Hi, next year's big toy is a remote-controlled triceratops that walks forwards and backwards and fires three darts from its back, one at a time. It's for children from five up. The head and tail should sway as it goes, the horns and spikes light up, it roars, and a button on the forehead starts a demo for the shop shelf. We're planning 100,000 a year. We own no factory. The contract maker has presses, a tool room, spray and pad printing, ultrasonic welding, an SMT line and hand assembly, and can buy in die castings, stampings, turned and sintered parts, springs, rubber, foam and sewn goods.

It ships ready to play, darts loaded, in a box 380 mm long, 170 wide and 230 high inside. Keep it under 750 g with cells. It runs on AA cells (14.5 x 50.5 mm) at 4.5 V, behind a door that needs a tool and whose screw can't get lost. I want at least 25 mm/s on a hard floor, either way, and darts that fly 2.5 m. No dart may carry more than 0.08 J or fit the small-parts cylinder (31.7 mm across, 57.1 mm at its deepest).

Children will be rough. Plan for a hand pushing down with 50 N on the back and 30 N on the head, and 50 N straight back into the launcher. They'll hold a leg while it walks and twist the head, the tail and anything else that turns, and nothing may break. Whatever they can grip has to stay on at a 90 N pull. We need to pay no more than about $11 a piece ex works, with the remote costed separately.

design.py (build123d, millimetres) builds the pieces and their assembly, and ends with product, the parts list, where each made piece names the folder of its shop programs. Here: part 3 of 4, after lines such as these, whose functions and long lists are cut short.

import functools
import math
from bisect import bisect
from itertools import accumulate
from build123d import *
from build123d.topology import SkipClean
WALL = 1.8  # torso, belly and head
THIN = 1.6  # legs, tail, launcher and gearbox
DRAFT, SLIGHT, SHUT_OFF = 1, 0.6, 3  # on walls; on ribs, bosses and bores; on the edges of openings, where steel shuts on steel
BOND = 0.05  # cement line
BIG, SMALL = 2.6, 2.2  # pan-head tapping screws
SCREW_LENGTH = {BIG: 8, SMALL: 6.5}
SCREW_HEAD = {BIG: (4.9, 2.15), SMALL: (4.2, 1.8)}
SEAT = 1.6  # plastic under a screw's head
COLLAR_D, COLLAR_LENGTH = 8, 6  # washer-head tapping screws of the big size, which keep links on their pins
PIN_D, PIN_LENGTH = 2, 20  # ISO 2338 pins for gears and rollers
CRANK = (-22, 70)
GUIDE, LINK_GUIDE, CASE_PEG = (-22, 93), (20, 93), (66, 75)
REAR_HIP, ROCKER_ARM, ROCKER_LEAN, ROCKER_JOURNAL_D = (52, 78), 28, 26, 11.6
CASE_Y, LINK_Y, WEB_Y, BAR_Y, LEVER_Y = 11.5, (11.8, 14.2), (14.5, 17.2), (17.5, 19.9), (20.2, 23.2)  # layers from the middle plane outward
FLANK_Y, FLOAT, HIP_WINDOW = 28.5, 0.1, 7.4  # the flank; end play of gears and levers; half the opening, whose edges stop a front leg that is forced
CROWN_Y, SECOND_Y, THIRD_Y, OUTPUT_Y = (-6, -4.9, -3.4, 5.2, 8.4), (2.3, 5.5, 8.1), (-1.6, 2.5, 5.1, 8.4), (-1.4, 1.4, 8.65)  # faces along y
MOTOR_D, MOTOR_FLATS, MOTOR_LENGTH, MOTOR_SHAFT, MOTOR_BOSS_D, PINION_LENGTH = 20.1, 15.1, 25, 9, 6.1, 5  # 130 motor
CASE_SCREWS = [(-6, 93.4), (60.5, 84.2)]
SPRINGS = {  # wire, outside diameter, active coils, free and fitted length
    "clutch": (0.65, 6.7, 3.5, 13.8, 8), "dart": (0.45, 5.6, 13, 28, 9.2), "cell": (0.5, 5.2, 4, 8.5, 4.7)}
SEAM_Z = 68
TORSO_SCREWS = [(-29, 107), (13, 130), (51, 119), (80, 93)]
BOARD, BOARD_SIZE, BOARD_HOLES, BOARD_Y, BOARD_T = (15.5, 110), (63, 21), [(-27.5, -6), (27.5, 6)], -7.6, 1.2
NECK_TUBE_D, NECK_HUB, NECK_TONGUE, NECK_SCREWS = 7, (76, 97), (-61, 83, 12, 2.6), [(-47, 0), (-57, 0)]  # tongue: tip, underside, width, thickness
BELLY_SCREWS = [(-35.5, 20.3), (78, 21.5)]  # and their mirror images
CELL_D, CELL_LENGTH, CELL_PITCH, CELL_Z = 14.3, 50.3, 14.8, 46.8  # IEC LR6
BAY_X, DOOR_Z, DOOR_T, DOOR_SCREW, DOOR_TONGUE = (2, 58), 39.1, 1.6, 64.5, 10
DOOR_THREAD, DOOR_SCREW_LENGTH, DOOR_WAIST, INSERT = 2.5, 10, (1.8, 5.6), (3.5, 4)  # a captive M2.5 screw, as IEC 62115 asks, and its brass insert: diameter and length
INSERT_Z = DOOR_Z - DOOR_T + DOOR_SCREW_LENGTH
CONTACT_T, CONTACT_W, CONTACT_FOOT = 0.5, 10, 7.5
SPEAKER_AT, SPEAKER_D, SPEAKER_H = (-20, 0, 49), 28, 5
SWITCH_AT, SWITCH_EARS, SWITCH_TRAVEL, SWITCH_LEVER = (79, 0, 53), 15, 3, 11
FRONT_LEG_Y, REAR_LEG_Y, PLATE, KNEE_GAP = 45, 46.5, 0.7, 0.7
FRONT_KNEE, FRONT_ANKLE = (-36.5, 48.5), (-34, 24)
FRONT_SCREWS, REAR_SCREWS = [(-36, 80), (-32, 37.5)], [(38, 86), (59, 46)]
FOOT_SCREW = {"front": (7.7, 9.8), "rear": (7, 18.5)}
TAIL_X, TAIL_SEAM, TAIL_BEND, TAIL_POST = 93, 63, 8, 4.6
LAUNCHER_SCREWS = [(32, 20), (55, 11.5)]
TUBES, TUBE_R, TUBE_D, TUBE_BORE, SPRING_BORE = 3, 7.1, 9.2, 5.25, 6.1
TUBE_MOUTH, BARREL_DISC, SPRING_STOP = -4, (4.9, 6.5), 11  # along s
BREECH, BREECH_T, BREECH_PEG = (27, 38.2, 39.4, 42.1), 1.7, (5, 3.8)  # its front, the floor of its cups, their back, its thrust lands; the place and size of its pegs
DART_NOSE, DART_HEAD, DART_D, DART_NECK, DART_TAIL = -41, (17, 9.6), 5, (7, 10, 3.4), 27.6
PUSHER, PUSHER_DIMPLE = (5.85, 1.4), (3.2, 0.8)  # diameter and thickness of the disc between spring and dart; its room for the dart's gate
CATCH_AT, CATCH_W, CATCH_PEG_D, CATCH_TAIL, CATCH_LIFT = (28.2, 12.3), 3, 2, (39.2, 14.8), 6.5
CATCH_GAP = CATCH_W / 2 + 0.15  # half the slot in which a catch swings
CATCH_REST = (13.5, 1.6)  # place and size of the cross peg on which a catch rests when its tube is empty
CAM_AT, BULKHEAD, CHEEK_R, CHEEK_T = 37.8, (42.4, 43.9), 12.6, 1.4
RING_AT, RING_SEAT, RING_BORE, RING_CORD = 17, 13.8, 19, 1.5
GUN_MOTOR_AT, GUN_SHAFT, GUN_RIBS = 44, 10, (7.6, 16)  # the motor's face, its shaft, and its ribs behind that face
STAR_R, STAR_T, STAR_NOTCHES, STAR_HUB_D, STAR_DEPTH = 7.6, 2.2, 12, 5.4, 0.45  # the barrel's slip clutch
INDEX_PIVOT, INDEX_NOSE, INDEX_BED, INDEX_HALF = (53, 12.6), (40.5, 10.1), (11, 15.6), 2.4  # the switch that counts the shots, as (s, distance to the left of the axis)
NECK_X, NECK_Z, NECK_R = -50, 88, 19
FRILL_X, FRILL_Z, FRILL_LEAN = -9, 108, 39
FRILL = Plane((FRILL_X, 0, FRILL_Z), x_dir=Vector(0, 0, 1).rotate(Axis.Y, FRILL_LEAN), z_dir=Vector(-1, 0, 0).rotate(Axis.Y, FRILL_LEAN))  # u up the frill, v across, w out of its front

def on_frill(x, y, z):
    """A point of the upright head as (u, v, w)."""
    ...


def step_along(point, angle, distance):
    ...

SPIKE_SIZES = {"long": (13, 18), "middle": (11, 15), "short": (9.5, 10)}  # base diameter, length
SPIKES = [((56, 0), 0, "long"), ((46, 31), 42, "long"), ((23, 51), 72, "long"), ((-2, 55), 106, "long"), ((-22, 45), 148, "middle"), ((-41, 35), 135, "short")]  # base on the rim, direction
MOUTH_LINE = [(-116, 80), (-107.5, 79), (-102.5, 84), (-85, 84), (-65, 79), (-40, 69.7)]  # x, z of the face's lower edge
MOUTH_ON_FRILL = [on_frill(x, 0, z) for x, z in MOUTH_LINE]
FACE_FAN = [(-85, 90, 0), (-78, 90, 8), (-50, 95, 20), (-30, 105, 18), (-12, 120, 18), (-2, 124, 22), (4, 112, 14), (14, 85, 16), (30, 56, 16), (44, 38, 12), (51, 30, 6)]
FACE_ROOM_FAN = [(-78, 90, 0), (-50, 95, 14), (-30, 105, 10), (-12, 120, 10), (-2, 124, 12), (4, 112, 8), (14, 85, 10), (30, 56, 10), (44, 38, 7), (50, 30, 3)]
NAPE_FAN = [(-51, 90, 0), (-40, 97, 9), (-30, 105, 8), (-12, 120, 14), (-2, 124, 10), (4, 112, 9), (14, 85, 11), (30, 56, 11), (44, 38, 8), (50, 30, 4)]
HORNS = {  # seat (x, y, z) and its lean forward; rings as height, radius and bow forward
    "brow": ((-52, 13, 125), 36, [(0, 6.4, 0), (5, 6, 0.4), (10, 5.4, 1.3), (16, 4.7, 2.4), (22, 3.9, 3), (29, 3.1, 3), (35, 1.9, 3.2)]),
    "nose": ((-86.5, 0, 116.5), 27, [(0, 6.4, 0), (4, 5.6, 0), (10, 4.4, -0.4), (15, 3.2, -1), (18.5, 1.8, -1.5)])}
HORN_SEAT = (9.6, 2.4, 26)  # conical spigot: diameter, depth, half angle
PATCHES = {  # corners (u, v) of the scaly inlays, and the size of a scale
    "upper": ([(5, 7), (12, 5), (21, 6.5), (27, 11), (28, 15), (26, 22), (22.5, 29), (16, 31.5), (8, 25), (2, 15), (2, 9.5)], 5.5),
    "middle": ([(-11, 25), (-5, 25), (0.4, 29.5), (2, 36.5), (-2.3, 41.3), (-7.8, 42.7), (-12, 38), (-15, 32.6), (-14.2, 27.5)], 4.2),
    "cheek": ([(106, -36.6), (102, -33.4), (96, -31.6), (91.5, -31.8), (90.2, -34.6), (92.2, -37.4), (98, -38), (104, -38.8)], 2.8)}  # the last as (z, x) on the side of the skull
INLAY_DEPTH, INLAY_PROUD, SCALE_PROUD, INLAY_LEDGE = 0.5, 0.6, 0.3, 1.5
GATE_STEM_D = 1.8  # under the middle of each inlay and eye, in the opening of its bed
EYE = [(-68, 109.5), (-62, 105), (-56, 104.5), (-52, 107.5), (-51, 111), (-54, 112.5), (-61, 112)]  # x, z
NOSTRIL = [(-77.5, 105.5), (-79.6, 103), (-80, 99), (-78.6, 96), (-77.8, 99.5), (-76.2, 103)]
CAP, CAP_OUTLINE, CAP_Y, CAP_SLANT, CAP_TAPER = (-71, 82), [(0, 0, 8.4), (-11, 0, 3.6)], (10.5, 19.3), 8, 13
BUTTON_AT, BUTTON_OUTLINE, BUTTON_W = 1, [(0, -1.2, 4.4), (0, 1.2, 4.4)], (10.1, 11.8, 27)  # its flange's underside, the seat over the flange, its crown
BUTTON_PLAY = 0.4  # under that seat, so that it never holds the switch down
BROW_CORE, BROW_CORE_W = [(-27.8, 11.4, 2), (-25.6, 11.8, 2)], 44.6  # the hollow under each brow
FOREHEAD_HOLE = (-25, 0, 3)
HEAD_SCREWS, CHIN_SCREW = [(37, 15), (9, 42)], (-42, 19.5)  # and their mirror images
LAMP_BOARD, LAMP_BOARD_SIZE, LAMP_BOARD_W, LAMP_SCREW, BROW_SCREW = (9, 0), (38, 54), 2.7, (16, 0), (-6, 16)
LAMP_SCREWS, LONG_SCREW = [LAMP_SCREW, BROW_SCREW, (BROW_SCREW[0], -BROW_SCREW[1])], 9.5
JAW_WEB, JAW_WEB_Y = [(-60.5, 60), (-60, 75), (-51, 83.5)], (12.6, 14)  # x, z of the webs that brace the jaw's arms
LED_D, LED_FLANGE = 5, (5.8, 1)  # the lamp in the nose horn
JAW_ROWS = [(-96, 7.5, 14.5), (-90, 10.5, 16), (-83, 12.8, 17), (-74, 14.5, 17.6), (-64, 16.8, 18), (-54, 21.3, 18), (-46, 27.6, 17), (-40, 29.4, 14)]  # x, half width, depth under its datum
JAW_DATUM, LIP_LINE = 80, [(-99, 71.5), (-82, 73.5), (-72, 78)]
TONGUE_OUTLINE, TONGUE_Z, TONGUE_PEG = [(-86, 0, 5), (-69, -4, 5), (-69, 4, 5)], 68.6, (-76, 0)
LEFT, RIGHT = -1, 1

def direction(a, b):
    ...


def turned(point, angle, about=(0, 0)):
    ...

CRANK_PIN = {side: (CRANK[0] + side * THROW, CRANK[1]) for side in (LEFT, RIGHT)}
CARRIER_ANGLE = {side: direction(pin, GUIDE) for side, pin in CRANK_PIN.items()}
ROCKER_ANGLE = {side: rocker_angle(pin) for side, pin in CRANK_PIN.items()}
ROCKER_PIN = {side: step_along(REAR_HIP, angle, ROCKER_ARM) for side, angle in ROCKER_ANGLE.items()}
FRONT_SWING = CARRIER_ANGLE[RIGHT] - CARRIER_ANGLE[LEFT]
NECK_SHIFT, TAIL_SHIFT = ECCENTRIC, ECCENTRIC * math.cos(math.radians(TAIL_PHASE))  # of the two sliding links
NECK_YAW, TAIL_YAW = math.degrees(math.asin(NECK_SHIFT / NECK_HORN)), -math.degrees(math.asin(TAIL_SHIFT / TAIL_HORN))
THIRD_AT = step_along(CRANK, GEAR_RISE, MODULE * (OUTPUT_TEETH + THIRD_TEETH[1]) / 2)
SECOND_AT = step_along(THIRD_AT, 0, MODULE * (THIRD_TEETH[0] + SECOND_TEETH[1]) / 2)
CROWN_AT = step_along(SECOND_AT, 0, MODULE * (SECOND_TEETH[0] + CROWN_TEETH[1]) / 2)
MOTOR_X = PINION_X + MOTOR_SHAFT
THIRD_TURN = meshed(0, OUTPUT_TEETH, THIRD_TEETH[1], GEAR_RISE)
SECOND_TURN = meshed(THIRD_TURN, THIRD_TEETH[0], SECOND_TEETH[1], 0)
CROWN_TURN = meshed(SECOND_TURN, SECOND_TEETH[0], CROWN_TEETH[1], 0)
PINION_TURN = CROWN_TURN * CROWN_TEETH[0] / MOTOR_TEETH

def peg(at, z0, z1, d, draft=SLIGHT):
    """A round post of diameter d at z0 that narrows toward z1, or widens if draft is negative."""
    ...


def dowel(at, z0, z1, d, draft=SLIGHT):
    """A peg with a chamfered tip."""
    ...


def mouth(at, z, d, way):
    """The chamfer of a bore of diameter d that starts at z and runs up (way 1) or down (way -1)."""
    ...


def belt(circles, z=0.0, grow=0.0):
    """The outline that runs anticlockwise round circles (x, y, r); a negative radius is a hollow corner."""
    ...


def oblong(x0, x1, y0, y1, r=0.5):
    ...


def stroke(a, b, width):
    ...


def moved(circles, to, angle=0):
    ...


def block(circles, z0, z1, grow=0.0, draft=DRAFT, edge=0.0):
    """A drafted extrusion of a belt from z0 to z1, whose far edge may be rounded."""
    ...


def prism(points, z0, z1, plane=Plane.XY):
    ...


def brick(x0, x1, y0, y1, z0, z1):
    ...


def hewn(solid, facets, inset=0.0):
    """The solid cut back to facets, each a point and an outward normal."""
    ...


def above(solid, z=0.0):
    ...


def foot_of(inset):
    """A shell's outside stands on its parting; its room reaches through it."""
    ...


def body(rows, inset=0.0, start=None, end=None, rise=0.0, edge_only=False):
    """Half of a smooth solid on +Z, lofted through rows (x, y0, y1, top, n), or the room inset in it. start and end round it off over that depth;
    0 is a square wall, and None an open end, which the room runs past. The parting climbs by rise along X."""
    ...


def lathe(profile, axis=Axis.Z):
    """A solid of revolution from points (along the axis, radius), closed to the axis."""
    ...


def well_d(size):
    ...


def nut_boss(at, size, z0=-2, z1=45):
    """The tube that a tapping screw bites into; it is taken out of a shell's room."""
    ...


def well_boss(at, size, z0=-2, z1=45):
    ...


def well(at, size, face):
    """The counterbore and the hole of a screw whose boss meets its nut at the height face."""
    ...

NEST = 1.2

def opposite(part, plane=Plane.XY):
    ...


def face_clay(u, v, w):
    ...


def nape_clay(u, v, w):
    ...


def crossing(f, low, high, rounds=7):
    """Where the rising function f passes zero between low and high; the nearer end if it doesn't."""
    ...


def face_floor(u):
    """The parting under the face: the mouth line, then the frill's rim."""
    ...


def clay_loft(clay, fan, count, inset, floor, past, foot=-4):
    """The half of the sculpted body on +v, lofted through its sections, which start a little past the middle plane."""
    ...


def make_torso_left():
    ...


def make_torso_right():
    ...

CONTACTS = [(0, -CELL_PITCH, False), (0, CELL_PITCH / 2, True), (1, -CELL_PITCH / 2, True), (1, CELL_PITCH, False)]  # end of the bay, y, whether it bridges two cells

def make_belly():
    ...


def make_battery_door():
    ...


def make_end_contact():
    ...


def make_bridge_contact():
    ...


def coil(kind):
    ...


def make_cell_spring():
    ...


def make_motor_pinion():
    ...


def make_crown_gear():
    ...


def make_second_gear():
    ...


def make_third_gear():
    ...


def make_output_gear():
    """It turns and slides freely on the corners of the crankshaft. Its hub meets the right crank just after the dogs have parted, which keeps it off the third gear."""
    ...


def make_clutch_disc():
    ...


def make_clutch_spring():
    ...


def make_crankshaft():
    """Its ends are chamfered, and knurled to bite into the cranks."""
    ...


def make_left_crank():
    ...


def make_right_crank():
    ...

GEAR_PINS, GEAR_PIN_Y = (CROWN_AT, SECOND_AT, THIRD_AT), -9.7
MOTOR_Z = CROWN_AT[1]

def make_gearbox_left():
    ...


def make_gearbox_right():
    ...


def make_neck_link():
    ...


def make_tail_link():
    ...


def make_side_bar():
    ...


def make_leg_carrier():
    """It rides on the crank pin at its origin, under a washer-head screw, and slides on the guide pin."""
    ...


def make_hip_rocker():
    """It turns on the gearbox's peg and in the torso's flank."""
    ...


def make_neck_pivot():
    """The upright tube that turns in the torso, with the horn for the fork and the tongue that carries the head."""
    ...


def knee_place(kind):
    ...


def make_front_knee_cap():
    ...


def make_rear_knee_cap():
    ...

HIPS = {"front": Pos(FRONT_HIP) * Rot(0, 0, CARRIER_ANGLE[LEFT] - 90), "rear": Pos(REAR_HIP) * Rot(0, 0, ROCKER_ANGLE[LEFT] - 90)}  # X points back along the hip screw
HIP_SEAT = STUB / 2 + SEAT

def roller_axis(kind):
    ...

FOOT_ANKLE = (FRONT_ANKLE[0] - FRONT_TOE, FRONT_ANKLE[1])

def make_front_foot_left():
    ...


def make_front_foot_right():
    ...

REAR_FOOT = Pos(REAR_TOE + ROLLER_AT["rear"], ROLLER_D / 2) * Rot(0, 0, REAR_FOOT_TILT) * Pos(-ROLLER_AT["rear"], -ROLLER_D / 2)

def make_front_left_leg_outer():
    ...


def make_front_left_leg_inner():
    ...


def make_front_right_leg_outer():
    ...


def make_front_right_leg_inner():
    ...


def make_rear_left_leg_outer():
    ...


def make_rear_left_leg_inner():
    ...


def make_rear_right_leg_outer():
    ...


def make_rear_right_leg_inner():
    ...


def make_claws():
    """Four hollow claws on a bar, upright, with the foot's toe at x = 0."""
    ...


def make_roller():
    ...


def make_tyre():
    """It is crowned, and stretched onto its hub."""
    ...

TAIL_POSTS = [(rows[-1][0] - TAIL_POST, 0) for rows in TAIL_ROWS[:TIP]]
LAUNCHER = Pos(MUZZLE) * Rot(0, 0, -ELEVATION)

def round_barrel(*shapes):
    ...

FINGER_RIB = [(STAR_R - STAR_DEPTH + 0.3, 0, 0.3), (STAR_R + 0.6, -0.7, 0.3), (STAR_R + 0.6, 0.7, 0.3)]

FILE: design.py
def make_breech():
    """It is pegged and screwed to the barrel. Three spring fingers rest in the clutch wheel's notches and ride out of them at about 0.11 N m;
    the cups' outer edges bear on the bulkhead and work the index switch."""
    tube, (front, floor, back, lands), (s, r) = (TUBE_R, 0), BREECH, CATCH_AT
    root, between = front + BREECH_T, Rot(0, 0, 180 / TUBES)
    with BuildPart() as breech:
        add([peg((0, 0), front, root, 25), peg((0, 0), root, back, STAR_HUB_D + 3), *round_barrel(peg(tube, root, lands, SPRING_BORE + 2.3), block(oblong(10, r + 2.4, -5, 5, 1), front, front + 3.4))])
        add(peg((0, 0), back, lands, 2 * STAR_R + 0.8, 0), mode=Mode.SUBTRACT)
        add(round_barrel(*(between * block(outline, lands, root, draft=-SLIGHT) for outline in (oblong(STAR_R + 0.3, STAR_R + 1.5, -3, 3, 0.3), FINGER_RIB)), between * dowel((BREECH_PEG[0], 0), front, front - 2.5, BREECH_PEG[1], 0)))
        add(round_barrel(peg(tube, floor, front, SPRING_BORE, -SLIGHT), mouth(tube, front, SPRING_BORE + 0.2, 1), block(oblong(11.3, 20, -CATCH_GAP, CATCH_GAP, 0.1), front, front + 4, draft=-SLIGHT),
                         brick(r - CATCH_PEG_D / 2 - 0.1, r + CATCH_PEG_D / 2 + 0.1, -3.7, 3.7, front, s + CATCH_PEG_D / 2 + 0.1)), mode=Mode.SUBTRACT)
        add([peg((0, 0), front + SEAT, back, STAR_HUB_D + 0.1, -SLIGHT), peg((0, 0), front, back, SMALL + 0.3, 0)], mode=Mode.SUBTRACT)
    return breech.part


def make_clutch_wheel():
    """It is pressed home on the motor's 3 mm D shaft, and the breech turns on its hub when a hand forces the barrel."""
    end, tip = BREECH[-1], GUN_MOTOR_AT - GUN_SHAFT
    with BuildPart() as wheel:
        add([peg((0, 0), end, end - STAR_T, 2 * STAR_R, 0), dowel((0, 0), end - STAR_T, tip - 1.4, STAR_HUB_D + 0.1)])
        add([Rot(0, 0, 360 * k / STAR_NOTCHES) * block(FINGER_RIB, end - STAR_T, end, 0.05, 0) for k in range(STAR_NOTCHES)], mode=Mode.SUBTRACT)
        add([peg((0, 0), tip, end, 2.95, 0) - brick(0.98, 2, -2, 2, tip, end), mouth((0, 0), end, 2.95, -1)], mode=Mode.SUBTRACT)
    return wheel.part


def make_catch():
    """A lever drawn in the plane of its tube: X back from the muzzle, Y out from the barrel's axis."""
    (s, r), (end, top), (neck_front, neck_back, neck_d) = CATCH_AT, CATCH_TAIL, DART_NECK
    hook = TUBE_R + neck_d / 2 + 0.1
    with BuildPart() as catch:
        with BuildSketch():
            Polygon((neck_front + 0.3, 10.4), (neck_back - 0.8, hook), (neck_back, hook), (neck_back, 11.5), (s + 1.5, 11.6), (end, top - 1.7), (end, top), (end - 4, top), (s + 1, RING_SEAT + 0.5),
                    (RING_AT + 1.8, RING_SEAT + 0.7), (RING_AT + 0.9, RING_SEAT), (RING_AT - 0.9, RING_SEAT), (RING_AT - 1.8, RING_SEAT + 0.7), (neck_front + 0.3, 11.7), align=None)
        extrude(amount=CATCH_W / 2, both=True)
        with Locations((s, r)):
            Cylinder(CATCH_PEG_D / 2, 7)
        at, d = CATCH_REST
        with Locations((at, CHEEK_R - (at - BARREL_DISC[1]) * math.tan(math.radians(SLIGHT)) + d / 2)):
            Cylinder(d / 2, CATCH_W + 2 * CHEEK_T)  # it lies on the barrel's cheeks
    return catch.part


def make_catch_ring():
    """The O-ring as fitted: stretched by a quarter over the three catches and their cheeks, it presses each catch shut with about 3 N."""
    corner, cheek = 0.4, (CHEEK_R - 0.1, CATCH_W / 2 + 0.05 + CHEEK_T)
    side = [(x - corner, y - corner, corner + RING_CORD / 2) for x, y in ((RING_SEAT, CATCH_W / 2), cheek)]
    bends = [*((x, -y, r) for x, y, r in side[::-1]), *side]
    path = belt([turned(bend, 360 * k / TUBES) for k in range(TUBES) for bend in bends])
    with BuildPart() as ring:
        with BuildSketch(Plane(path @ 0, z_dir=path % 0)):
            Circle(RING_CORD / 2)
        sweep(path=path)
    return ring.part


def make_pusher():
    """It stays in the tube, behind the step in the bore, and keeps the spring there."""
    d, thick = PUSHER
    with BuildPart() as pusher:
        add([peg((0, 0), 0, thick, d, 0), peg((0, 0), thick, thick + 1.6, 4.4, 5)])
        add(peg((0, 0), 0, PUSHER_DIMPLE[1], PUSHER_DIMPLE[0], 5), mode=Mode.SUBTRACT)
    return pusher.part


def make_dart():
    (length, d), (neck_front, neck_back, neck_d), r = DART_HEAD, DART_NECK, DART_D / 2
    nose, heel = DART_NOSE, DART_NOSE + length
    with BuildPart() as dart:
        with BuildSketch(Plane.XY):
            with BuildLine():
                Spline((nose, 0), (nose + 1.2, 2.6), (nose + 5, d / 2 - 0.2), (nose + 9, d / 2), (heel, d / 2 - 0.6), tangents=[(0, 1), (1, -0.12)])
                Polyline((heel, d / 2 - 0.6), (heel + 1.2, r + 0.6), (TUBE_MOUTH - 1.6, r + 0.6), (TUBE_MOUTH - 1, r), (neck_front, r), (neck_front, neck_d / 2), (neck_back, neck_d / 2), (neck_back, r), (DART_TAIL - 0.4, r), (DART_TAIL, r - 0.2), (DART_TAIL, 0), (nose, 0))
            make_face()
        revolve(axis=Axis.X)
        add([block(stroke((a, 0), (b, 0), width), way * 0.8, way * 6, draft=-1) for way in (1, -1) for a, b, width in ((nose + 5.5, heel - 2.5, 3.6), (heel + 2, neck_front - 2.5, 1.4), (neck_back + 2.5, DART_TAIL - 2.5, 1.4))], mode=Mode.SUBTRACT)
    return dart.part


def make_dart_spring():
    return coil("dart")


# ================================================================ head: face, frill back, inlays, eyes and button are drawn in the frill's u, v, w
UPRIGHT = FRILL.location.inverse()  # brings a shape of the upright head onto the frill
RIGHT_SIDE = Plane((0, 0, 0), z_dir=(0, 1, 0))


def spike_place(base, angle):
    return Plane((*base, 0), x_dir=(0, 0, -1), z_dir=(*step_along((0, 0), angle, 1), 0)).location


def collars():
    collar = lambda r: hewn(lathe([(-9, r + 0.6), (-0.7, r + 1), (0.1, r + 0.4)]), [((0, 0, -0.05), (-0.02, 0, 1))])
    return [above(spike_place(base, angle) * collar(SPIKE_SIZES[size][0] / 2)) for base, angle, size in SPIKES]


def sockets(grow=0.0):
    """The round seats that trap each spike by its neck and flange."""
    return [spike_place(base, angle) * lathe([(-14, 2 + grow), (-7, r - 0.6 + grow), (-1.75, r - 0.6 + grow), (-1.65, r - 1.7 + grow), (1, r - 1.7 + grow)]) for base, angle, size in SPIKES for r in [SPIKE_SIZES[size][0] / 2]]


def horn_place(kind):
    seat, lean, _ = HORNS[kind]
    return Pos(seat) * Rot(0, -lean, 0)


def near_half(solid):
    return hewn(solid, [((0, 0, 0), (0, -1, 0))])


def whole(half):
    with SkipClean(), BuildPart() as part:
        add(half)
        mirror(about=Plane.XZ)
    return part.part


def under_face(drop=0.0):
    """All that lies under the face's parting: the mouth line and the frill's rim."""
    return prism([(-120, -10), (90, -10), (90, -drop), *((u, w - drop) for u, _, w in [(*MOUTH_ON_FRILL[-1][:2], 0), *MOUTH_ON_FRILL[-2::-1]]), (-120, MOUTH_ON_FRILL[0][2] - drop)], -90, 90, Plane.XZ)


SHEET_REACH = 34


def clay_sheet(clay, plane, outline, level, top, margin=1.2):
    """A block over the outline on the plane, from the clay's level to a distance top above it."""
    def height(a, b):
        at = lambda h: clay(*plane.from_local_coords((a, b, h))) - level
        h = SHEET_REACH
        while (away := at(h)) > 0 and h > 0:
            h -= min(max(away * 0.8, 0.5), 4)
        return crossing(at, h, h + 4)
    spans = [(min(p[k] for p in outline) - margin, max(p[k] for p in outline) + margin) for k in (0, 1)]
    a, b = ([low + (high - low) * k / 9 for k in range(10)] for low, high in spans)
    sheet = Face.make_surface_from_array_of_points([[Vector(p, q, height(p, q)) for q in b] for p in a], tol=0.05)
    return plane.location * Solid.extrude(sheet, (0, 0, top))


def middle_of(corners):
    return [sum(p[k] for p in corners) / len(corners) for k in (0, 1)]


def rounded_outline(corners, inset=0.0):
    """A face bounded by a smooth curve through these corners, or one that lies inside it."""
    points = [step_along(p, direction(p, middle_of(corners)), inset) for p in corners]
    return Face(Wire([Edge.make_spline([Vector(*p, 0) for p in points], periodic=True)]))


def patch_prism(corners, inset, plane=Plane.XY):
    return plane.location * Solid.extrude(rounded_outline(corners, inset), (0, 0, 50))


def scale_outlines(corners, size):
    """The uneven six-sided scales of an inlay."""
    middle = [sum(p[k] for p in corners) / len(corners) for k in (0, 1)]
    jog = lambda x, y: (x + 0.12 * size * math.sin(2.3 * x + 1.7 * y), y + 0.12 * size * math.cos(1.9 * x - 2.9 * y))
    centres = [(middle[0] + size * (i + j % 2 / 2), middle[1] + size * j * math.sqrt(3) / 2) for i in range(-4, 5) for j in range(-4, 5)]
    cells = [[step_along(p, direction(p, c), 0.25) for p in (jog(*step_along(c, 30 + 60 * k, size / math.sqrt(3))) for k in range(6))] for c in centres]
    outline = rounded_outline(corners, 1.2)
    return [cell for cell, centre in zip(cells, centres) if outline.is_inside((*centre, 0)) or sum(outline.is_inside((*p, 0)) for p in cell) > 1]


EYE_PLANE = Plane(UPRIGHT * Plane((0, 0, 0), x_dir=(0, 0, 1), z_dir=(0, 1, 0)).location)
EYE_CORNERS = [(z, x) for x, z in EYE]
PATCH_PLANES = {"upper": Plane.XY, "middle": Plane.XY, "cheek": EYE_PLANE}


def window(corners, plane=Plane.XY):
    """The bed of an inlay, and the opening in it that lets the lamps shine through."""
    bed = patch_prism(corners, -BOND, plane) & clay_sheet(face_clay, plane, corners, -INLAY_DEPTH, 6)
    return [bed, patch_prism(corners, INLAY_LEDGE, plane) & clay_sheet(face_clay, plane, corners, -WALL - 1.2, 9)]


def inlay_slab(corners, proud, plane=Plane.XY):
    """It is gated on a stem, which ends just under its lowest edge, so that its rim goes clean into the bed."""
    over_bed = patch_prism(corners, 0, plane) & clay_sheet(face_clay, plane, corners, -INLAY_DEPTH, 6)
    low = math.floor(2 * (plane.location.inverse() * over_bed).bounding_box().min.Z) / 2
    return over_bed + plane.location * peg(middle_of(corners), low, low + 7, GATE_STEM_D, -DRAFT) - clay_sheet(face_clay, plane, corners, proud, 9, 1.6)


@functools.cache
def inlay(name):
    (corners, size), plane = PATCHES[name], PATCH_PLANES[name]
    with BuildPart() as patch:
        add(inlay_slab(corners, INLAY_PROUD + SCALE_PROUD, plane))
        gaps = patch_prism(corners, -0.5, plane) - [prism(cell, -1, 51, plane) for cell in scale_outlines(corners, size)]
        add(gaps & clay_sheet(face_clay, plane, corners, INLAY_PROUD, 6, 1.4), mode=Mode.SUBTRACT)
    return patch.part


@functools.cache
def eye():
    ball = [step_along(middle_of(EYE_CORNERS), 45 * k, 2.7 + 0.8 * (k % 4 == 2) + 0.4 * (k % 2)) for k in range(8)]
    with BuildPart() as lens:
        add(inlay_slab(EYE_CORNERS, INLAY_PROUD + 0.7, EYE_PLANE))
        add(clay_sheet(face_clay, EYE_PLANE, EYE_CORNERS, INLAY_PROUD, 6, 2) - patch_prism(ball, 0, EYE_PLANE), mode=Mode.SUBTRACT)
    return lens.part


def cap_window():
    """The seat of the cap on the +v side, in the upright head."""
    return Plane.XZ * block(moved(CAP_OUTLINE, CAP, CAP_SLANT), -8, -30, BOND, 0)


def face_body(inset):
    return near_half(clay_loft(face_clay, FACE_ROOM_FAN if inset else FACE_FAN, 26 if inset else 44, inset, face_floor, 2.5 if inset else 1.5))

def horn_seats():
    d, deep, angle = HORN_SEAT
    return [UPRIGHT * horn_place(kind) * peg((0, 0), 0.5, -deep - 2, d + BOND + 0.5, angle) for kind in HORNS]


def face_windows():
    return [*((PATCHES[name][0], plane) for name, plane in PATCH_PLANES.items()), (EYE_CORNERS, EYE_PLANE)]


def horn_bed(place, r):
    """The rim that a horn stands on; it runs down along the draw of the mould."""
    return Solid.make_loft([place * Wire.make_circle(r + 0.3), Pos(0, 0, -15) * place * Wire.make_circle(r + 1.2)], True)


@functools.cache
def face_half():
    places = [(UPRIGHT * horn_place(kind), rings[0][1]) for kind, (_, _, rings) in HORNS.items()]
    lamp_top, button = LAMP_BOARD_W + BOARD_T, moved(BUTTON_OUTLINE, (BUTTON_AT, 0))
    with BuildPart() as skin:
        add(face_body(0))
        add([*collars(), *(horn_bed(place, r) for place, r in places)])
        add([under_face(), *(place * peg((0, 0), 0, 6, 2 * r + 0.5, -30) for place, r in places)], mode=Mode.SUBTRACT)
    with BuildPart() as room:
        add(face_body(WALL))
        add(sockets())
        add([*(nut_boss(p, SMALL, -6) for p in HEAD_SCREWS), nut_boss(CHIN_SCREW, SMALL, LAMP_BOARD_W), *(nut_boss(p, SMALL, lamp_top) for p in LAMP_SCREWS if p[1] >= 0), block(button, BUTTON_W[1], 40, 1.6, -1)], mode=Mode.SUBTRACT)
        add([place * peg((0, 0), -HORN_SEAT[1], 6, 2 * r + 2, 0) for place, r in places], mode=Mode.SUBTRACT)
    with BuildPart() as half:
        add(skin.part)
        add(room.part, mode=Mode.SUBTRACT)
        add([*horn_seats(), block(button, 10, 40, 0.2, -SLIGHT), peg(FOREHEAD_HOLE, 10, 60, FOREHEAD_HOLE[2], 0), UPRIGHT * cap_window(), block(BROW_CORE, BROW_CORE_W, 26, draft=-SLIGHT)], mode=Mode.SUBTRACT)
        for corners, plane in face_windows():
            for cut in window(corners, plane):
                add(cut, mode=Mode.SUBTRACT)
        add(window([(z, x) for x, z in NOSTRIL], EYE_PLANE)[0], mode=Mode.SUBTRACT)
        split(bisect_by=RIGHT_SIDE)
    return half.part


def make_face_shell():
    return whole(face_half())


def nape_body(inset):
    solid = above(near_half(clay_loft(nape_clay, NAPE_FAN, 24, inset, lambda u: 0, 2.5 if inset else 1.5)), -inset / 4)
    return hewn(solid, [((MOUTH_ON_FRILL[-1][0] + 0.2, 0, 0), (-1, 0, 0.03))], inset)


NECK_WINDOW = [(*on_frill(0, 0, NECK_Z)[:2], 17.5), (-22, 0, 9)]


def make_frill_back():
    """Drawn turned over about u."""
    screws = [*HEAD_SCREWS, CHIN_SCREW]
    with BuildPart() as room:
        add([nape_body(WALL), *sockets()])
        add([well_boss(p, SMALL, -6) for p in screws], mode=Mode.SUBTRACT)
    with BuildPart() as half:
        add([nape_body(0), *collars()])
        add(room.part, mode=Mode.SUBTRACT)
        add([cut for p in screws for cut in well(p, SMALL, 0)], mode=Mode.SUBTRACT)
        split(bisect_by=RIGHT_SIDE)
        mirror(about=Plane.XZ)
        add(block(NECK_WINDOW, -1, 20, draft=-1), mode=Mode.SUBTRACT)
    return half.part


def spike(size):
    """A hollow stepped cone on a neck and a flange."""
    d, length = SPIKE_SIZES[size]
    r = d / 2
    steps = [(0, 1), (0.3, 0.93), (0.31, 0.87), (0.56, 0.75), (0.57, 0.69), (0.8, 0.52)]
    with BuildPart() as cone:
        with BuildSketch(Plane.XZ):
            with BuildLine():
                outside = Polyline((0, 0.82 * length), (0.18 * r, 0.78 * length), (r - 3.1, 0), (r - 3, -3), (r - 0.8, -3), (r - 0.8, -1.8), (r - 1.8, -1.8), (r - 1.8, 0), *((r * k, length * h) for h, k in steps))
                Spline(outside @ 1, (0.27 * r, 0.96 * length), (0, length), tangents=[(-0.35, 1), (-1, 0)])
                Line((0, length), outside @ 0)
            make_face()
        revolve(axis=Axis.Z)
    return cone.part


def horn_core(kind, grow=0.0):
    """The hollow of a horn, which leans with its bow. The nose horn's starts as the seat of a 5 mm LED."""
    height, _, bow = HORNS[kind][2][-2]
    start = [(0, -HORN_SEAT[1], LED_D / 2 + 0.1), (0, 3.5, LED_D / 2 + 0.03)] if kind == "nose" else [(0, -HORN_SEAT[1], 2.9)]
    return Solid.make_loft([Wire.make_circle(r + grow, Plane((x, 0, z))) for x, z, r in (*start, (-0.62 * bow, height - 2 + grow, 0.9))], True)


def horn(kind):
    """A bowed horn of overlapping rings, on a conical spigot."""
    rings, (d, deep, angle) = HORNS[kind][2], HORN_SEAT
    ring = lambda h, r, bow: Wire.make_circle(r, Plane((-bow, 0, h), x_dir=(1, 0, 0), z_dir=(0, 0, 1)))
    with BuildPart() as part:
        add([Solid.make_loft([ring(*a), ring(b[0], b[1] + 0.3 * (b != rings[-1]), b[2])], True) for a, b in zip(rings, rings[1:])])
        h, r, bow = rings[-1]
        add([above(Pos(-bow, 0, h - 0.2 * r) * Solid.make_sphere(r), h), peg((0, 0), 0, -deep + 0.4, d, angle)])
        add(horn_core(kind), mode=Mode.SUBTRACT)
    return part.part


CAP_CROWN = Pos(0, 0, CAP_Y[1] - CAP_Y[0]) * Rot(0, -CAP_TAPER, 0)  # it follows the taper of the snout


def cap_body(inset):
    return hewn(block(CAP_OUTLINE, foot_of(inset), 15, -inset, 0.7), [(CAP_CROWN.position, Plane(CAP_CROWN).z_dir)], inset)


def make_jaw_cap():
    r = CAP_OUTLINE[0][2]
    with BuildPart() as cap:
        add(cap_body(0))
        fillet(cap.faces().sort_by(Axis.Z)[-1].edges(), 2)
        add([CAP_CROWN * block([(0, 0, r - 2.4)], -1, 0.5, edge=0.3), CAP_CROWN * block([(0, 0, r - 4.8)], 0, 1, edge=0.3)])
        add(cap_body(THIN), mode=Mode.SUBTRACT)
    return cap.part


TACT_HEIGHT = 5


def make_button():
    under, over, crown = BUTTON_W[0], BUTTON_W[1] - BUTTON_PLAY, BUTTON_W[2]
    with BuildPart() as button:
        add([block(BUTTON_OUTLINE, under, over, 1.2, 0), block(BUTTON_OUTLINE, over, crown, draft=SLIGHT, edge=2.6)])
        add(block(BUTTON_OUTLINE, under, crown - 1.8, -1.6, edge=1), mode=Mode.SUBTRACT)
        add(peg((0, 0), crown - 1, LAMP_BOARD_W + BOARD_T + TACT_HEIGHT + 0.05, 2.9))
    return button.part


UNDER_JAW = Pos(0, 0, JAW_DATUM) * Rot(180, 0, 0)  # the jaw is drawn upside down


def over_jaw(drop=0.0):
    """All that lies over the jaw's lips and the mouth line."""
    line = [*LIP_LINE, (-69, JAW_DATUM - 0.1), *MOUTH_LINE[-2:], (-30, 66)]
    return prism([*((x, JAW_DATUM - z + drop) for x, z in line), (-30, -10), (LIP_LINE[0][0], -10)], -40, 40, Plane.XZ)


def jaw_skin(inset):
    return body([(x, -half, half, deep, 3.4) for x, half, deep in JAW_ROWS], inset, start=4, end=0, edge_only=True)


def jaw_notches():
    outline = [(x, JAW_DATUM - z, r) for x, z, r in moved(CAP_OUTLINE, CAP, CAP_SLANT)]
    return [Plane.XZ * block(outline, way * 8, way * 40, BOND, 0) for way in (1, -1)]


ON_JAW = UNDER_JAW.inverse() * FRILL.location  # brings a shape of the frill onto the jaw


def under_frill(w):
    """All that lies behind that level of the frill, in the jaw's coordinates."""
    return ON_JAW * brick(-110, 40, -50, 50, -60, w)


def jaw_arm(side):
    """It rises into the head along the frill, where two screws clamp it to the face; a web braces it. Returns the arm with its web, and the slots of its screws."""
    (low, high), top, foot = JAW_WEB_Y, JAW_DATUM - FRILL_Z - 3, 18
    chin, brow = ((ON_JAW * Pos(u, -v, LAMP_BOARD_W / 2)).position for u, v in (CHIN_SCREW, BROW_SCREW))
    outline = [(-44, low + 1.1, 1), (brow.X, brow.Y, 3.7), (chin.X, chin.Y, 3.7), (-44, 17.5, 1)]
    plate = (block(outline, foot, top, draft=SLIGHT) & under_frill(LAMP_BOARD_W)) - under_frill(0)
    tip = FRILL.from_local_coords((LAMP_BOARD[0] - LAMP_BOARD_SIZE[0] / 2 - 0.5, 0, LAMP_BOARD_W))
    edge = [*JAW_WEB, (tip.X, tip.Z), (tip.X + 1, tip.Z - 3), (tip.X + 1, 50), (JAW_WEB[0][0], 50)]
    web = (block(oblong(-70, 0, low - 0.2, high + 0.4), foot, top, draft=SLIGHT) & prism([(x, JAW_DATUM - z) for x, z in edge], -30, 30, Plane.XZ)) - under_frill(0)
    slots = [block(oblong(at.X - 1.9, at.X + 1.9, at.Y - SMALL / 2 - 0.1, at.Y + SMALL / 2 + 0.1), at.Z + 6, at.Z - 6, draft=-SLIGHT) for at in (chin, brow)]
    return [[shape.mirror(Plane.XZ) if side == RIGHT else shape for shape in shapes] for shapes in ([plate, web], slots)]


def make_jaw():
    face, bed, rear = JAW_DATUM - NECK_TONGUE[1], JAW_DATUM - TONGUE_Z, JAW_ROWS[-1][0]
    arms, slots = ([shape for side in (LEFT, RIGHT) for shape in jaw_arm(side)[k]] for k in (0, 1))
    ribs = [block(oblong(x - 0.7, x + 0.7, -JAW_WEB_Y[0] - 0.7, JAW_WEB_Y[0] + 0.7, 0.3), JAW_DATUM - top, 20, draft=-SLIGHT) for (x, _), top in zip(NECK_SCREWS, (82.5, 76.5))]  # from the neck's screws to the webs
    sill = under_frill(LAMP_BOARD_W) & block(oblong(-50, rear - 0.5, -18, 18), 0, 20, draft=-SLIGHT) - under_frill(0)
    with BuildPart() as room:
        add(jaw_skin(WALL + 0.4))
        add([*(well_boss(p, BIG) for p in NECK_SCREWS), peg(TONGUE_PEG, bed, 25, 5.4, -SLIGHT) - peg(TONGUE_PEG, bed - 1, bed + 3.1, 3 + 2 * BOND)], mode=Mode.SUBTRACT)
    with BuildPart() as frame:
        add([*arms, *ribs, sill])
        add(brick(-70, rear - 1, -30, 30, JAW_DATUM - MOUTH_LINE[-1][1], 30) - jaw_skin(1), mode=Mode.SUBTRACT)
    with BuildPart() as jaw:
        add(jaw_skin(0))
        add([room.part, over_jaw(), *jaw_notches()], mode=Mode.SUBTRACT)
        add([frame.part, *(peg(p, face, 11, well_d(BIG) + 2.6, -SLIGHT) for p in NECK_SCREWS)])
        add([*slots, *(cut for p in NECK_SCREWS for cut in well(p, BIG, face))], mode=Mode.SUBTRACT)
    return jaw.part


def make_tongue():
    with BuildPart() as tongue:
        add(block(TONGUE_OUTLINE, 0, 3.2, edge=2.2))
        add(block(stroke((TONGUE_OUTLINE[0][0], 0), (TONGUE_OUTLINE[1][0] + 6, 0), 1), 2.7, 4, draft=0), mode=Mode.SUBTRACT)  # its middle crease
        add(peg(TONGUE_PEG, 0, -3, 3))
    return tongue.part


def make_long_spike():
    return spike("long")


def make_middle_spike():
    return spike("middle")


def make_short_spike():
    return spike("short")


def make_brow_horn():
    return horn("brow")


def make_nose_horn():
    return horn("nose")


def make_upper_inlay_right():
    return inlay("upper")


def make_upper_inlay_left():
    return opposite(inlay("upper"), Plane.XZ)


def make_middle_inlay_right():
    return inlay("middle")


def make_middle_inlay_left():
    return opposite(inlay("middle"), Plane.XZ)


def make_cheek_inlay_right():
    return inlay("cheek")


def make_cheek_inlay_left():
    return opposite(inlay("cheek"), Plane.XZ)


def make_eye_right():
    return eye()


def make_eye_left():
    return opposite(eye(), Plane.XZ)


# ================================================================ circuit boards and bought parts
def bare_board(size, holes, corner):
    with BuildPart() as board:
        with BuildSketch():
            RectangleRounded(*size, corner)
            with Locations(*holes):
                Circle((SMALL + 0.2) / 2, mode=Mode.SUBTRACT)
        extrude(amount=BOARD_T)
    return board.part


MAIN_HOLES = [(x, -z) for x, z in BOARD_HOLES]  # its parts face +y
LAMP_HOLES = [(u - LAMP_BOARD[0], v) for u, v in LAMP_SCREWS]
PLUGS = {"cells": (12, 7, 2, 6), "walking motor": (27.2, 7, 1.5, 4.5), "launcher": (19, -6.6, 1.5, 4.5), "speaker": (-19, 6.6, 1.5, 4.5), "head": (-10.5, 6.6, 1.5, 4.5)}  # x, y, pitch and height of each header
LAMP_PLUG, NOSE_PLUG = (-15.5, 0, 1.5, 1.8), (-11, -10.4, 1.5, 4.5)  # the first lies on the board and opens toward its lower edge


def make_main_board():
    return bare_board(BOARD_SIZE, MAIN_HOLES, 3)


def make_lamp_board():
    return bare_board(LAMP_BOARD_SIZE, LAMP_HOLES, 5)


def cross_head_screw(profile):
    """A screw from its profile, which runs from the tip to the top of the head."""
    high, head = profile[-1][0], 3 * profile[-1][1]
    with BuildPart() as screw:
        add(lathe(profile))
        with Locations((0, 0, high)):
            Box(0.5 * head, 0.5, high, mode=Mode.SUBTRACT)
            Box(0.5, 0.5 * head, high, mode=Mode.SUBTRACT)
    return screw.part


def pointed(size, length):
    return [(-length, 0.1 * size), (0.8 * size - length, size / 2), (0, size / 2)]


def pan_head(head, high):
    return [(0, head / 2), (0.58 * high, head / 2), (high, head / 3)]


def make_big_screw():
    return cross_head_screw(pointed(BIG, SCREW_LENGTH[BIG]) + pan_head(*SCREW_HEAD[BIG]))


def make_small_screw():
    return cross_head_screw(pointed(SMALL, SCREW_LENGTH[SMALL]) + pan_head(*SCREW_HEAD[SMALL]))


def make_long_screw():
    return cross_head_screw(pointed(SMALL, LONG_SCREW) + pan_head(*SCREW_HEAD[SMALL]))


def make_collar_screw():
    head, high = SCREW_HEAD[BIG]
    return cross_head_screw([*pointed(BIG, COLLAR_LENGTH), (0, COLLAR_D / 2), (0.6, COLLAR_D / 2), (0.6, head / 2), *pan_head(head, high)[1:]])


def make_door_screw():
    (waist, long), r = DOOR_WAIST, DOOR_THREAD / 2
    return cross_head_screw([(-DOOR_SCREW_LENGTH, r - 0.3), (0.3 - DOOR_SCREW_LENGTH, r), (-long, r), (-long, waist / 2), (0, waist / 2), *pan_head(5, 2.1)])


def make_door_insert():
    with BuildPart() as insert:
        Cylinder(INSERT[0] / 2, INSERT[1], align=(Align.CENTER, Align.CENTER, Align.MAX))
        Hole(DOOR_THREAD / 2)
    return insert.part


def make_steel_pin():
    with BuildPart() as pin:
        Cylinder(PIN_D / 2, PIN_LENGTH, align=(Align.CENTER, Align.CENTER, Align.MIN))
        chamfer(pin.edges().filter_by(GeomType.CIRCLE), 0.2)
    return pin.part


def make_cell():
    r, shoulder = CELL_D / 2, CELL_LENGTH - 1.2
    with BuildPart() as cell:
        add(lathe([(0, r - 0.4), (0.5, r), (shoulder - 0.5, r), (shoulder, r - 0.4), (shoulder, 2.55), (CELL_LENGTH, 2.55)]))
    return cell.part


DOWN = Align.CENTER, Align.CENTER, Align.MAX
UP = Align.CENTER, Align.CENTER, Align.MIN
MOTOR_TAB, GUN_MOTOR_TAB = (6.6, 28), (4, 27)  # a terminal's distance from the axis and its end behind the front


def can(d, flats, top, length):
    return peg((0, 0), top, top - length, d, 0) & brick(-d, d, -flats / 2, flats / 2, top - length, top)


def make_walking_motor():
    with BuildPart() as motor:
        add(can(MOTOR_D, MOTOR_FLATS, 0, MOTOR_LENGTH - 5))
        fillet(motor.faces().sort_by(Axis.Z)[-1].edges(), 0.9)
        add(can(MOTOR_D - 1, MOTOR_FLATS - 1, 5 - MOTOR_LENGTH, 5))
        Cylinder(MOTOR_BOSS_D / 2, 1.6, align=UP)
        Cylinder(PIN_D / 2 + 0.02, 5.2, mode=Mode.SUBTRACT)
        with Locations((0, 0, -MOTOR_LENGTH)):
            Cylinder(MOTOR_BOSS_D / 2, 1.5, align=DOWN)
            with Locations((-MOTOR_TAB[0], 0), (MOTOR_TAB[0], 0)):
                Box(0.4, 2, MOTOR_TAB[1] - MOTOR_LENGTH, align=DOWN)
    return motor.part


def make_walking_motor_shaft():
    with BuildPart() as shaft:
        with Locations((0, 0, MOTOR_SHAFT)):
            Cylinder(PIN_D / 2, MOTOR_SHAFT + 2.5, align=DOWN)
        chamfer(shaft.edges().group_by(Axis.Z)[-1], 0.2)
    return shaft.part


def make_launcher_motor():
    """N20 gear motor: two plates on posts, and the can behind them."""
    with BuildPart() as motor:
        Box(12, 10, 1.5, align=DOWN)
        with Locations((0, 0, -8)):
            Box(12, 10, 1, align=DOWN)
        with Locations((4.9, -3.9, -0.5), (-4.9, 3.9, -0.5)):
            Cylinder(1, 8, align=DOWN)
        with Locations((-1.8, -1.8, -8.2)):
            Cylinder(2.9, 3.2, align=UP)
        Cylinder(2, 0.8, align=UP)
        Cylinder(1.53, 4, mode=Mode.SUBTRACT)
        add(can(12, 10, -9, 15))
        with Locations((0, 0, -24)):
            Cylinder(2.5, 1, align=DOWN)
            with Locations((-GUN_MOTOR_TAB[0], 0), (GUN_MOTOR_TAB[0], 0)):
                Box(0.4, 1.8, GUN_MOTOR_TAB[1] - 24, align=DOWN)
    return motor.part


def make_launcher_motor_shaft():
    with BuildPart() as shaft:
        add([peg((0, 0), -4.5, GUN_SHAFT, 3, 0), peg((0, 0), -4.5, -1.7, 7.4, 0)])
        add(brick(-2, 2, 1, 3, 1, 11), mode=Mode.SUBTRACT)
    return shaft.part


def make_index_switch():
    """A lever detector switch, drawn where it lies in the launcher."""
    (pivot, _), (low, high), (front, rear) = INDEX_PIVOT, INDEX_BED, (GUN_MOTOR_AT + s for s in GUN_RIBS)
    with BuildPart() as switch:
        add(brick(front, rear + 1.4, -INDEX_HALF, INDEX_HALF, low, high))
        add([brick(rear + 1.4, rear + 4, y - 0.2, y + 0.2, low + 0.6, low + 2) for y in (-1.3, 1.3)])
        add(brick(front, pivot + 1.4, -1.3, 1.3, low + 0.8, high - 1.6), mode=Mode.SUBTRACT)
    return switch.part


def make_index_switch_lever():
    (pivot, level), (end, tip) = INDEX_PIVOT, INDEX_NOSE
    with BuildPart() as lever:
        add(brick(end, pivot + 1, -1.2, 1.2, level - 0.5, level + 0.5))
        add(Plane.YZ * block([(0, tip + 1, 1), (0, level - 0.7, 1)], end, end + 1.5, draft=0))
    return lever.part


def make_speaker():
    r = SPEAKER_D / 2
    with BuildPart() as speaker:
        add(lathe([(-SPEAKER_H, 6.75), (-3.1, 6.75), (-3.1, 11.4), (-1.1, 11.7), (-1.1, r), (0, r), (0, r - 2), (-0.4, r - 2.8), (-1.8, 4.9), (-0.8, 1)]))
    return speaker.part


def make_power_switch():
    """A slide switch on a plate with two ears; its lever is on -Z."""
    with BuildPart() as switch:
        with BuildSketch():
            RectangleRounded(5.7, SWITCH_EARS + 4.5, 1.5)
            with GridLocations(1, SWITCH_EARS, 1, 2):
                Circle((SMALL + 0.2) / 2, mode=Mode.SUBTRACT)
        extrude(amount=0.5)
        Box(5.7, 10.4, 5, align=UP)
        with Locations((0, 0, 5)):
            with GridLocations(1, 3.6, 1, 3):
                Box(1.8, 0.4, 3, align=UP)
        Box(3.2, 3 + SWITCH_TRAVEL, 3, align=UP, mode=Mode.SUBTRACT)
    return switch.part


def make_power_switch_lever():
    with BuildPart() as lever:
        with Locations((0, 0, 2.9)):
            Box(3, 3, 2.9 + SWITCH_LEVER, align=DOWN)
    return lever.part


def make_nose_lamp():
    (flange, thick), r = LED_FLANGE, LED_D / 2
    with BuildPart() as lamp:
        add(lathe([(0, flange / 2), (thick, flange / 2), (thick, r), (6.1, r)]))
        add(above(Pos(0, 0, 6.1) * Solid.make_sphere(r), 6.1))
        Box(3, 0.5, 4, align=DOWN)
    return lamp.part


TACT_TRAVEL = 0.25


def make_tact_switch():
    with BuildPart() as switch:
        Box(6, 6, 3.5, align=UP)
        with GridLocations(1, 4.5, 1, 2):
            Box(9, 0.7, 0.3, align=UP)
        add(peg((0, 0), 2.7 - TACT_TRAVEL, 4, 3.7, 0), mode=Mode.SUBTRACT)
    return switch.part


def make_tact_switch_plunger():
    with BuildPart() as plunger:
        add(peg((0, 0), 2.7, TACT_HEIGHT, 3.5, 0))
        chamfer(plunger.edges().group_by(Axis.Z)[-1], 0.15)
    return plunger.part


# ================================================================ where everything stands
SIDE = Plane.XZ.location  # the side view: X along the body, Y up, Z out of the left flank
OVER = Rot(180, 0, 0)


def flank(side, at=(0, 0), angle=0, out=0):
    """A place in the side view whose Z points out of that flank."""
    return SIDE * Pos(at[0], at[1], -side * out) * Rot(0, 0, angle) * (OVER if side == RIGHT else Location())


def swung(side, about_left, about_right, angle, out):
    """A leg is drawn as the left one stands; the right one is swung by the angle."""
    return SIDE * Pos(0, 0, -side * out) * (Pos(about_right) * Rot(0, 0, angle) * Pos(about_left).inverse() if side == RIGHT else Location())


def xyz(place, x=0.0, y=0.0, z=0.0):
    return [round(value, 3) for value in (place * Pos(x, y, z)).position]


def toward(place, x=0.0, y=0.0, z=0.0):
    return [round(value, 5) for value in (place * Pos(x, y, z)).position - place.position]


SIDES = {LEFT: "left", RIGHT: "right"}
FRONT_LEG = {side: swung(side, CRANK_PIN[LEFT], CRANK_PIN[RIGHT], FRONT_SWING, FRONT_LEG_Y) for side in SIDES}
REAR_LEG = {side: swung(side, REAR_HIP, REAR_HIP, ROCKER_ANGLE[RIGHT] - ROCKER_ANGLE[LEFT], REAR_LEG_Y) for side in SIDES}
FRONT_FOOT = {side: Pos(xyz(leg, *FRONT_ANKLE)) * SIDE * Pos(FOOT_ANKLE).inverse() for side, leg in FRONT_LEG.items()}
FEET = [*(("front", side, FRONT_FOOT[side]) for side in SIDES), *(("rear", side, REAR_LEG[side] * REAR_FOOT) for side in SIDES)]
TYRES = [foot * Pos(roller_axis(kind)) for kind, _, foot in FEET]
ROLLERS = TYRES[2:]
BELLY = Pos(0, 0, SEAM_Z) * OVER
HEAD = Pos(NECK_X, 0, 0) * Rot(0, 0, NECK_YAW)
FACE = HEAD * FRILL.location
TAIL = Pos(TAIL_X, 0, TAIL_SEAM) * Rot(0, 0, TAIL_YAW)
GUN = SIDE * LAUNCHER
BARREL = GUN * Plane((0, 0, 0), x_dir=(0, 1, 0), z_dir=(1, 0, 0)).location
CHAMBERS = [GUN * Rot(-360 * k / TUBES, 0, 0) for k in range(TUBES)]
GUN_MOTOR = GUN * Plane((GUN_MOTOR_AT, 0, 0), x_dir=(0, 0, 1), z_dir=(-1, 0, 0)).location
MOTOR = Plane((MOTOR_X, 0, MOTOR_Z), x_dir=(0, 0, 1), z_dir=(-1, 0, 0)).location
MAIN_BOARD = flank(RIGHT, BOARD, 0, BOARD_Y)
TACT = FACE * Pos(BUTTON_AT, 0, LAMP_BOARD_W + BOARD_T) * Rot(0, 0, 90)
NOSE_LAMP = HEAD * horn_place("nose") * Pos(0, 0, 0.4 - HORN_SEAT[1] - LED_FLANGE[1])
SWITCH = Pos(SWITCH_AT)
CELL_ROWS = [(-CELL_PITCH, -1), (0, 1), (CELL_PITCH, -1)]  # y, and the way the plus pole points


def in_bay(x, y, way):
    return Plane((x, y, CELL_Z), x_dir=(0, way, 0), z_dir=(way, 0, 0)).location


def minus_end(y, way):
    return in_bay(BAY_X[way < 0] + way * CONTACT_T, y, way)


def contact_places(bridges):
    return [in_bay(BAY_X[end], y, 1 - 2 * end) for end, y, bridge in CONTACTS if bridge == bridges]


def spike_places(size):
    return [FACE * spike_place((u, side * v), side * angle) for (u, v), angle, kind in SPIKES if kind == size for side in list(SIDES)[:1 + (v > 0)]]


def knee_places(kind, legs):
    return [leg * knee_place(kind) * turn for leg in legs.values() for turn in (Location(), OVER)]


def inside_of(leg, side, at, out):
    """The head of a screw that is driven into a leg from its inner side."""
    return leg * Pos(at[0], at[1], side * out) * (OVER if side == LEFT else Location())


SHUT = NEST + SEAT  # a closing screw's head over the parting
BIG_SCREWS = {  # by the step of assembly that drives them
    "torso": [flank(RIGHT, at, 0, SHUT) for at in TORSO_SCREWS],
    **{f"{name} belly": [BELLY * Pos(x, -side * y, SEAT) for x, y in BELLY_SCREWS] for side, name in SIDES.items()},
    "neck": [HEAD * Pos(*at, NECK_TONGUE[1] - SEAT) * OVER for at in NECK_SCREWS],
    **{f"{name} {kind} hip": [legs[side] * HIPS[kind] * Pos(HIP_SEAT, 0) * Rot(0, 90, 0)] for kind, legs in (("front", FRONT_LEG), ("rear", REAR_LEG)) for side, name in SIDES.items()}}
LONG_SCREWS = {step: [FACE * Pos(u, side * v, w) * OVER for side in SIDES] for step, (u, v), w in (("jaw", BROW_SCREW, 0), ("chin", CHIN_SCREW, -SEAT))}
COLLAR_SCREWS = {
    **{f"{name} link": [flank(side, LINK_GUIDE, 0, LINK_Y[1] + 0.2)] for side, name in SIDES.items()},
    **{f"{name} crank pin": [flank(side, CRANK_PIN[side], 0, LEVER_Y[1] + FLOAT)] for side, name in SIDES.items()},
    **{f"{name} rocker pin": [flank(side, ROCKER_PIN[side], 0, BAR_Y[0] - FLOAT) * OVER] for side, name in SIDES.items()}}
SMALL_SCREWS = {
    "gearbox": [flank(RIGHT, at, 0, SHUT) for at in CASE_SCREWS],
    "board": [MAIN_BOARD * Pos(*at, BOARD_T) for at in MAIN_HOLES],
    "switch": [SWITCH * Pos(0, side * SWITCH_EARS / 2, 0.5) for side in SIDES],
    "launcher": [GUN * Pos(*at, -SHUT) * OVER for at in LAUNCHER_SCREWS],
    "breech": [BARREL * Pos(0, 0, BREECH[0] + SEAT)],
    "lamp board": [FACE * Pos(*LAMP_SCREW, LAMP_BOARD_W) * OVER],
    "frill": [FACE * Pos(u, side * v, -SEAT) * OVER for u, v in HEAD_SCREWS for side in SIDES],
    **{f"tail {k}": [TAIL * OVER * Pos(*at, SHUT + 0.2)] for k, at in enumerate(TAIL_POSTS)},
    **{f"{name} front leg": [inside_of(FRONT_LEG[side], side, at, SHUT) for at in FRONT_SCREWS] for side, name in SIDES.items()},
    **{f"{name} front foot": [inside_of(FRONT_FOOT[side], LEFT, FOOT_SCREW["front"], SHUT)] for side, name in SIDES.items()},
    **{f"{name} rear leg": [*(inside_of(REAR_LEG[side], side, at, SHUT) for at in REAR_SCREWS), inside_of(REAR_LEG[side] * REAR_FOOT, side, FOOT_SCREW["rear"], SHUT)] for side, name in SIDES.items()}}


if __name__ == "__main__":
    end_contact, bridge_contact, cell_spring, cell = make_end_contact(), make_bridge_contact(), make_cell_spring(), make_cell()
    steel_pin, collar_screw, side_bar, leg_carrier = make_steel_pin(), make_collar_screw(), make_side_bar(), make_leg_carrier()
    hip_rocker, front_knee_cap, rear_knee_cap, front_foot_left = make_hip_rocker(), make_front_knee_cap(), make_rear_knee_cap(), make_front_foot_left()
    front_foot_right, claws, roller, tyre = make_front_foot_right(), make_claws(), make_roller(), make_tyre()
    long_screw, jaw_cap, brow_horn, long_spike = make_long_screw(), make_jaw_cap(), make_brow_horn(), make_long_spike()
    middle_spike, short_spike, catch, dart = make_middle_spike(), make_short_spike(), make_catch(), make_dart()
    dart_spring, pusher, big_screw, small_screw = make_dart_spring(), make_pusher(), make_big_screw(), make_small_screw()
    assembly = Compound(children=[
        SIDE * make_torso_left(),  # Torso left-1
        SIDE * make_torso_right(),  # Torso right-1
        BELLY * make_belly(),  # Belly-1
        Pos(0, 0, DOOR_Z) * make_battery_door(),  # Battery door-1
        Pos(DOOR_SCREW, 0, DOOR_Z - DOOR_T) * OVER * make_door_screw(),  # Door screw-1
        Pos(DOOR_SCREW, 0, INSERT_Z) * make_door_insert(),  # Door insert-1
        *[place * end_contact for place in contact_places(False)],  # End contact
        *[place * bridge_contact for place in contact_places(True)],  # Bridge contact
        *[minus_end(*row) * cell_spring for row in CELL_ROWS],  # Cell spring
        *[minus_end(*row) * Pos(0, 0, SPRINGS["cell"][-1]) * cell for row in CELL_ROWS],  # Cell
        Pos(SPEAKER_AT) * OVER * make_speaker(),  # Speaker-1
        SWITCH * make_power_switch(),  # Power switch-1
        SWITCH * Pos(0, SWITCH_TRAVEL / 2) * make_power_switch_lever(),  # Power switch lever-1
        MAIN_BOARD * make_main_board(),  # Main board-1
        SIDE * make_gearbox_left(),  # Gearbox left-1
        SIDE * make_gearbox_right(),  # Gearbox right-1
        MOTOR * make_walking_motor(),  # Walking motor-1
        MOTOR * make_walking_motor_shaft(),  # Walking motor shaft-1
        MOTOR * Pos(0, 0, MOTOR_SHAFT - PINION_LENGTH) * Rot(0, 0, PINION_TURN) * make_motor_pinion(),  # Motor pinion-1
        flank(RIGHT, CROWN_AT, CROWN_TURN) * make_crown_gear(),  # Crown gear-1
        flank(RIGHT, SECOND_AT, SECOND_TURN) * make_second_gear(),  # Second gear-1
        flank(RIGHT, THIRD_AT, THIRD_TURN) * make_third_gear(),  # Third gear-1
        flank(RIGHT, CRANK) * make_output_gear(),  # Output gear-1
        flank(RIGHT, CRANK) * make_clutch_disc(),  # Clutch disc-1
        flank(RIGHT, CRANK) * make_crankshaft(),  # Crankshaft-1
        flank(RIGHT, CRANK, 0, OUTPUT_Y[1]) * make_clutch_spring(),  # Clutch spring-1
        flank(LEFT, CRANK) * make_left_crank(),  # Left crank-1
        flank(LEFT, CRANK) * make_right_crank(),  # Right crank-1
        *[place * steel_pin for place in [*(flank(RIGHT, at, 0, GEAR_PIN_Y) for at in GEAR_PINS), *(axle * Pos(0, 0, -PIN_LENGTH / 2) for axle in ROLLERS)]],  # Steel pin

        SIDE * Pos(NECK_SHIFT, 0) * make_neck_link(),  # Neck link-1
        SIDE * Pos(TAIL_SHIFT, 0) * make_tail_link(),  # Tail link-1
        *[flank(side, CRANK_PIN[side], direction(CRANK_PIN[side], ROCKER_PIN[side])) * side_bar for side in SIDES],  # Side bar
        *[flank(side, CRANK_PIN[side], CARRIER_ANGLE[side]) * leg_carrier for side in SIDES],  # Leg carrier
        *[flank(side, REAR_HIP, ROCKER_ANGLE[side]) * hip_rocker for side in SIDES],  # Hip rocker
        FRONT_LEG[LEFT] * make_front_left_leg_outer(),  # Front left leg outer-1
        FRONT_LEG[LEFT] * make_front_left_leg_inner(),  # Front left leg inner-1
        FRONT_LEG[RIGHT] * make_front_right_leg_outer(),  # Front right leg outer-1
        FRONT_LEG[RIGHT] * make_front_right_leg_inner(),  # Front right leg inner-1
        *[place * front_knee_cap for place in knee_places("front", FRONT_LEG)],  # Front knee cap
        REAR_LEG[LEFT] * make_rear_left_leg_outer(),  # Rear left leg outer-1
        REAR_LEG[LEFT] * make_rear_left_leg_inner(),  # Rear left leg inner-1
        REAR_LEG[RIGHT] * make_rear_right_leg_outer(),  # Rear right leg outer-1
        REAR_LEG[RIGHT] * make_rear_right_leg_inner(),  # Rear right leg inner-1
        *[place * rear_knee_cap for place in knee_places("rear", REAR_LEG)],  # Rear knee cap
        *[foot * front_foot_left for foot in FRONT_FOOT.values()],  # Front foot left
        *[foot * front_foot_right for foot in FRONT_FOOT.values()],  # Front foot right
        *[foot * SIDE.inverse() * claws for _, _, foot in FEET],  # Claws
        *[axle * roller for axle in ROLLERS],  # Roller
        *[axle * tyre for axle in TYRES],  # Tyre
        HEAD * make_neck_pivot(),  # Neck pivot-1
        FACE * make_face_shell(),  # Face shell-1
        FACE * OVER * make_frill_back(),  # Frill back-1
        HEAD * UNDER_JAW * make_jaw(),  # Jaw-1
        HEAD * Pos(0, 0, TONGUE_Z) * make_tongue(),  # Tongue-1
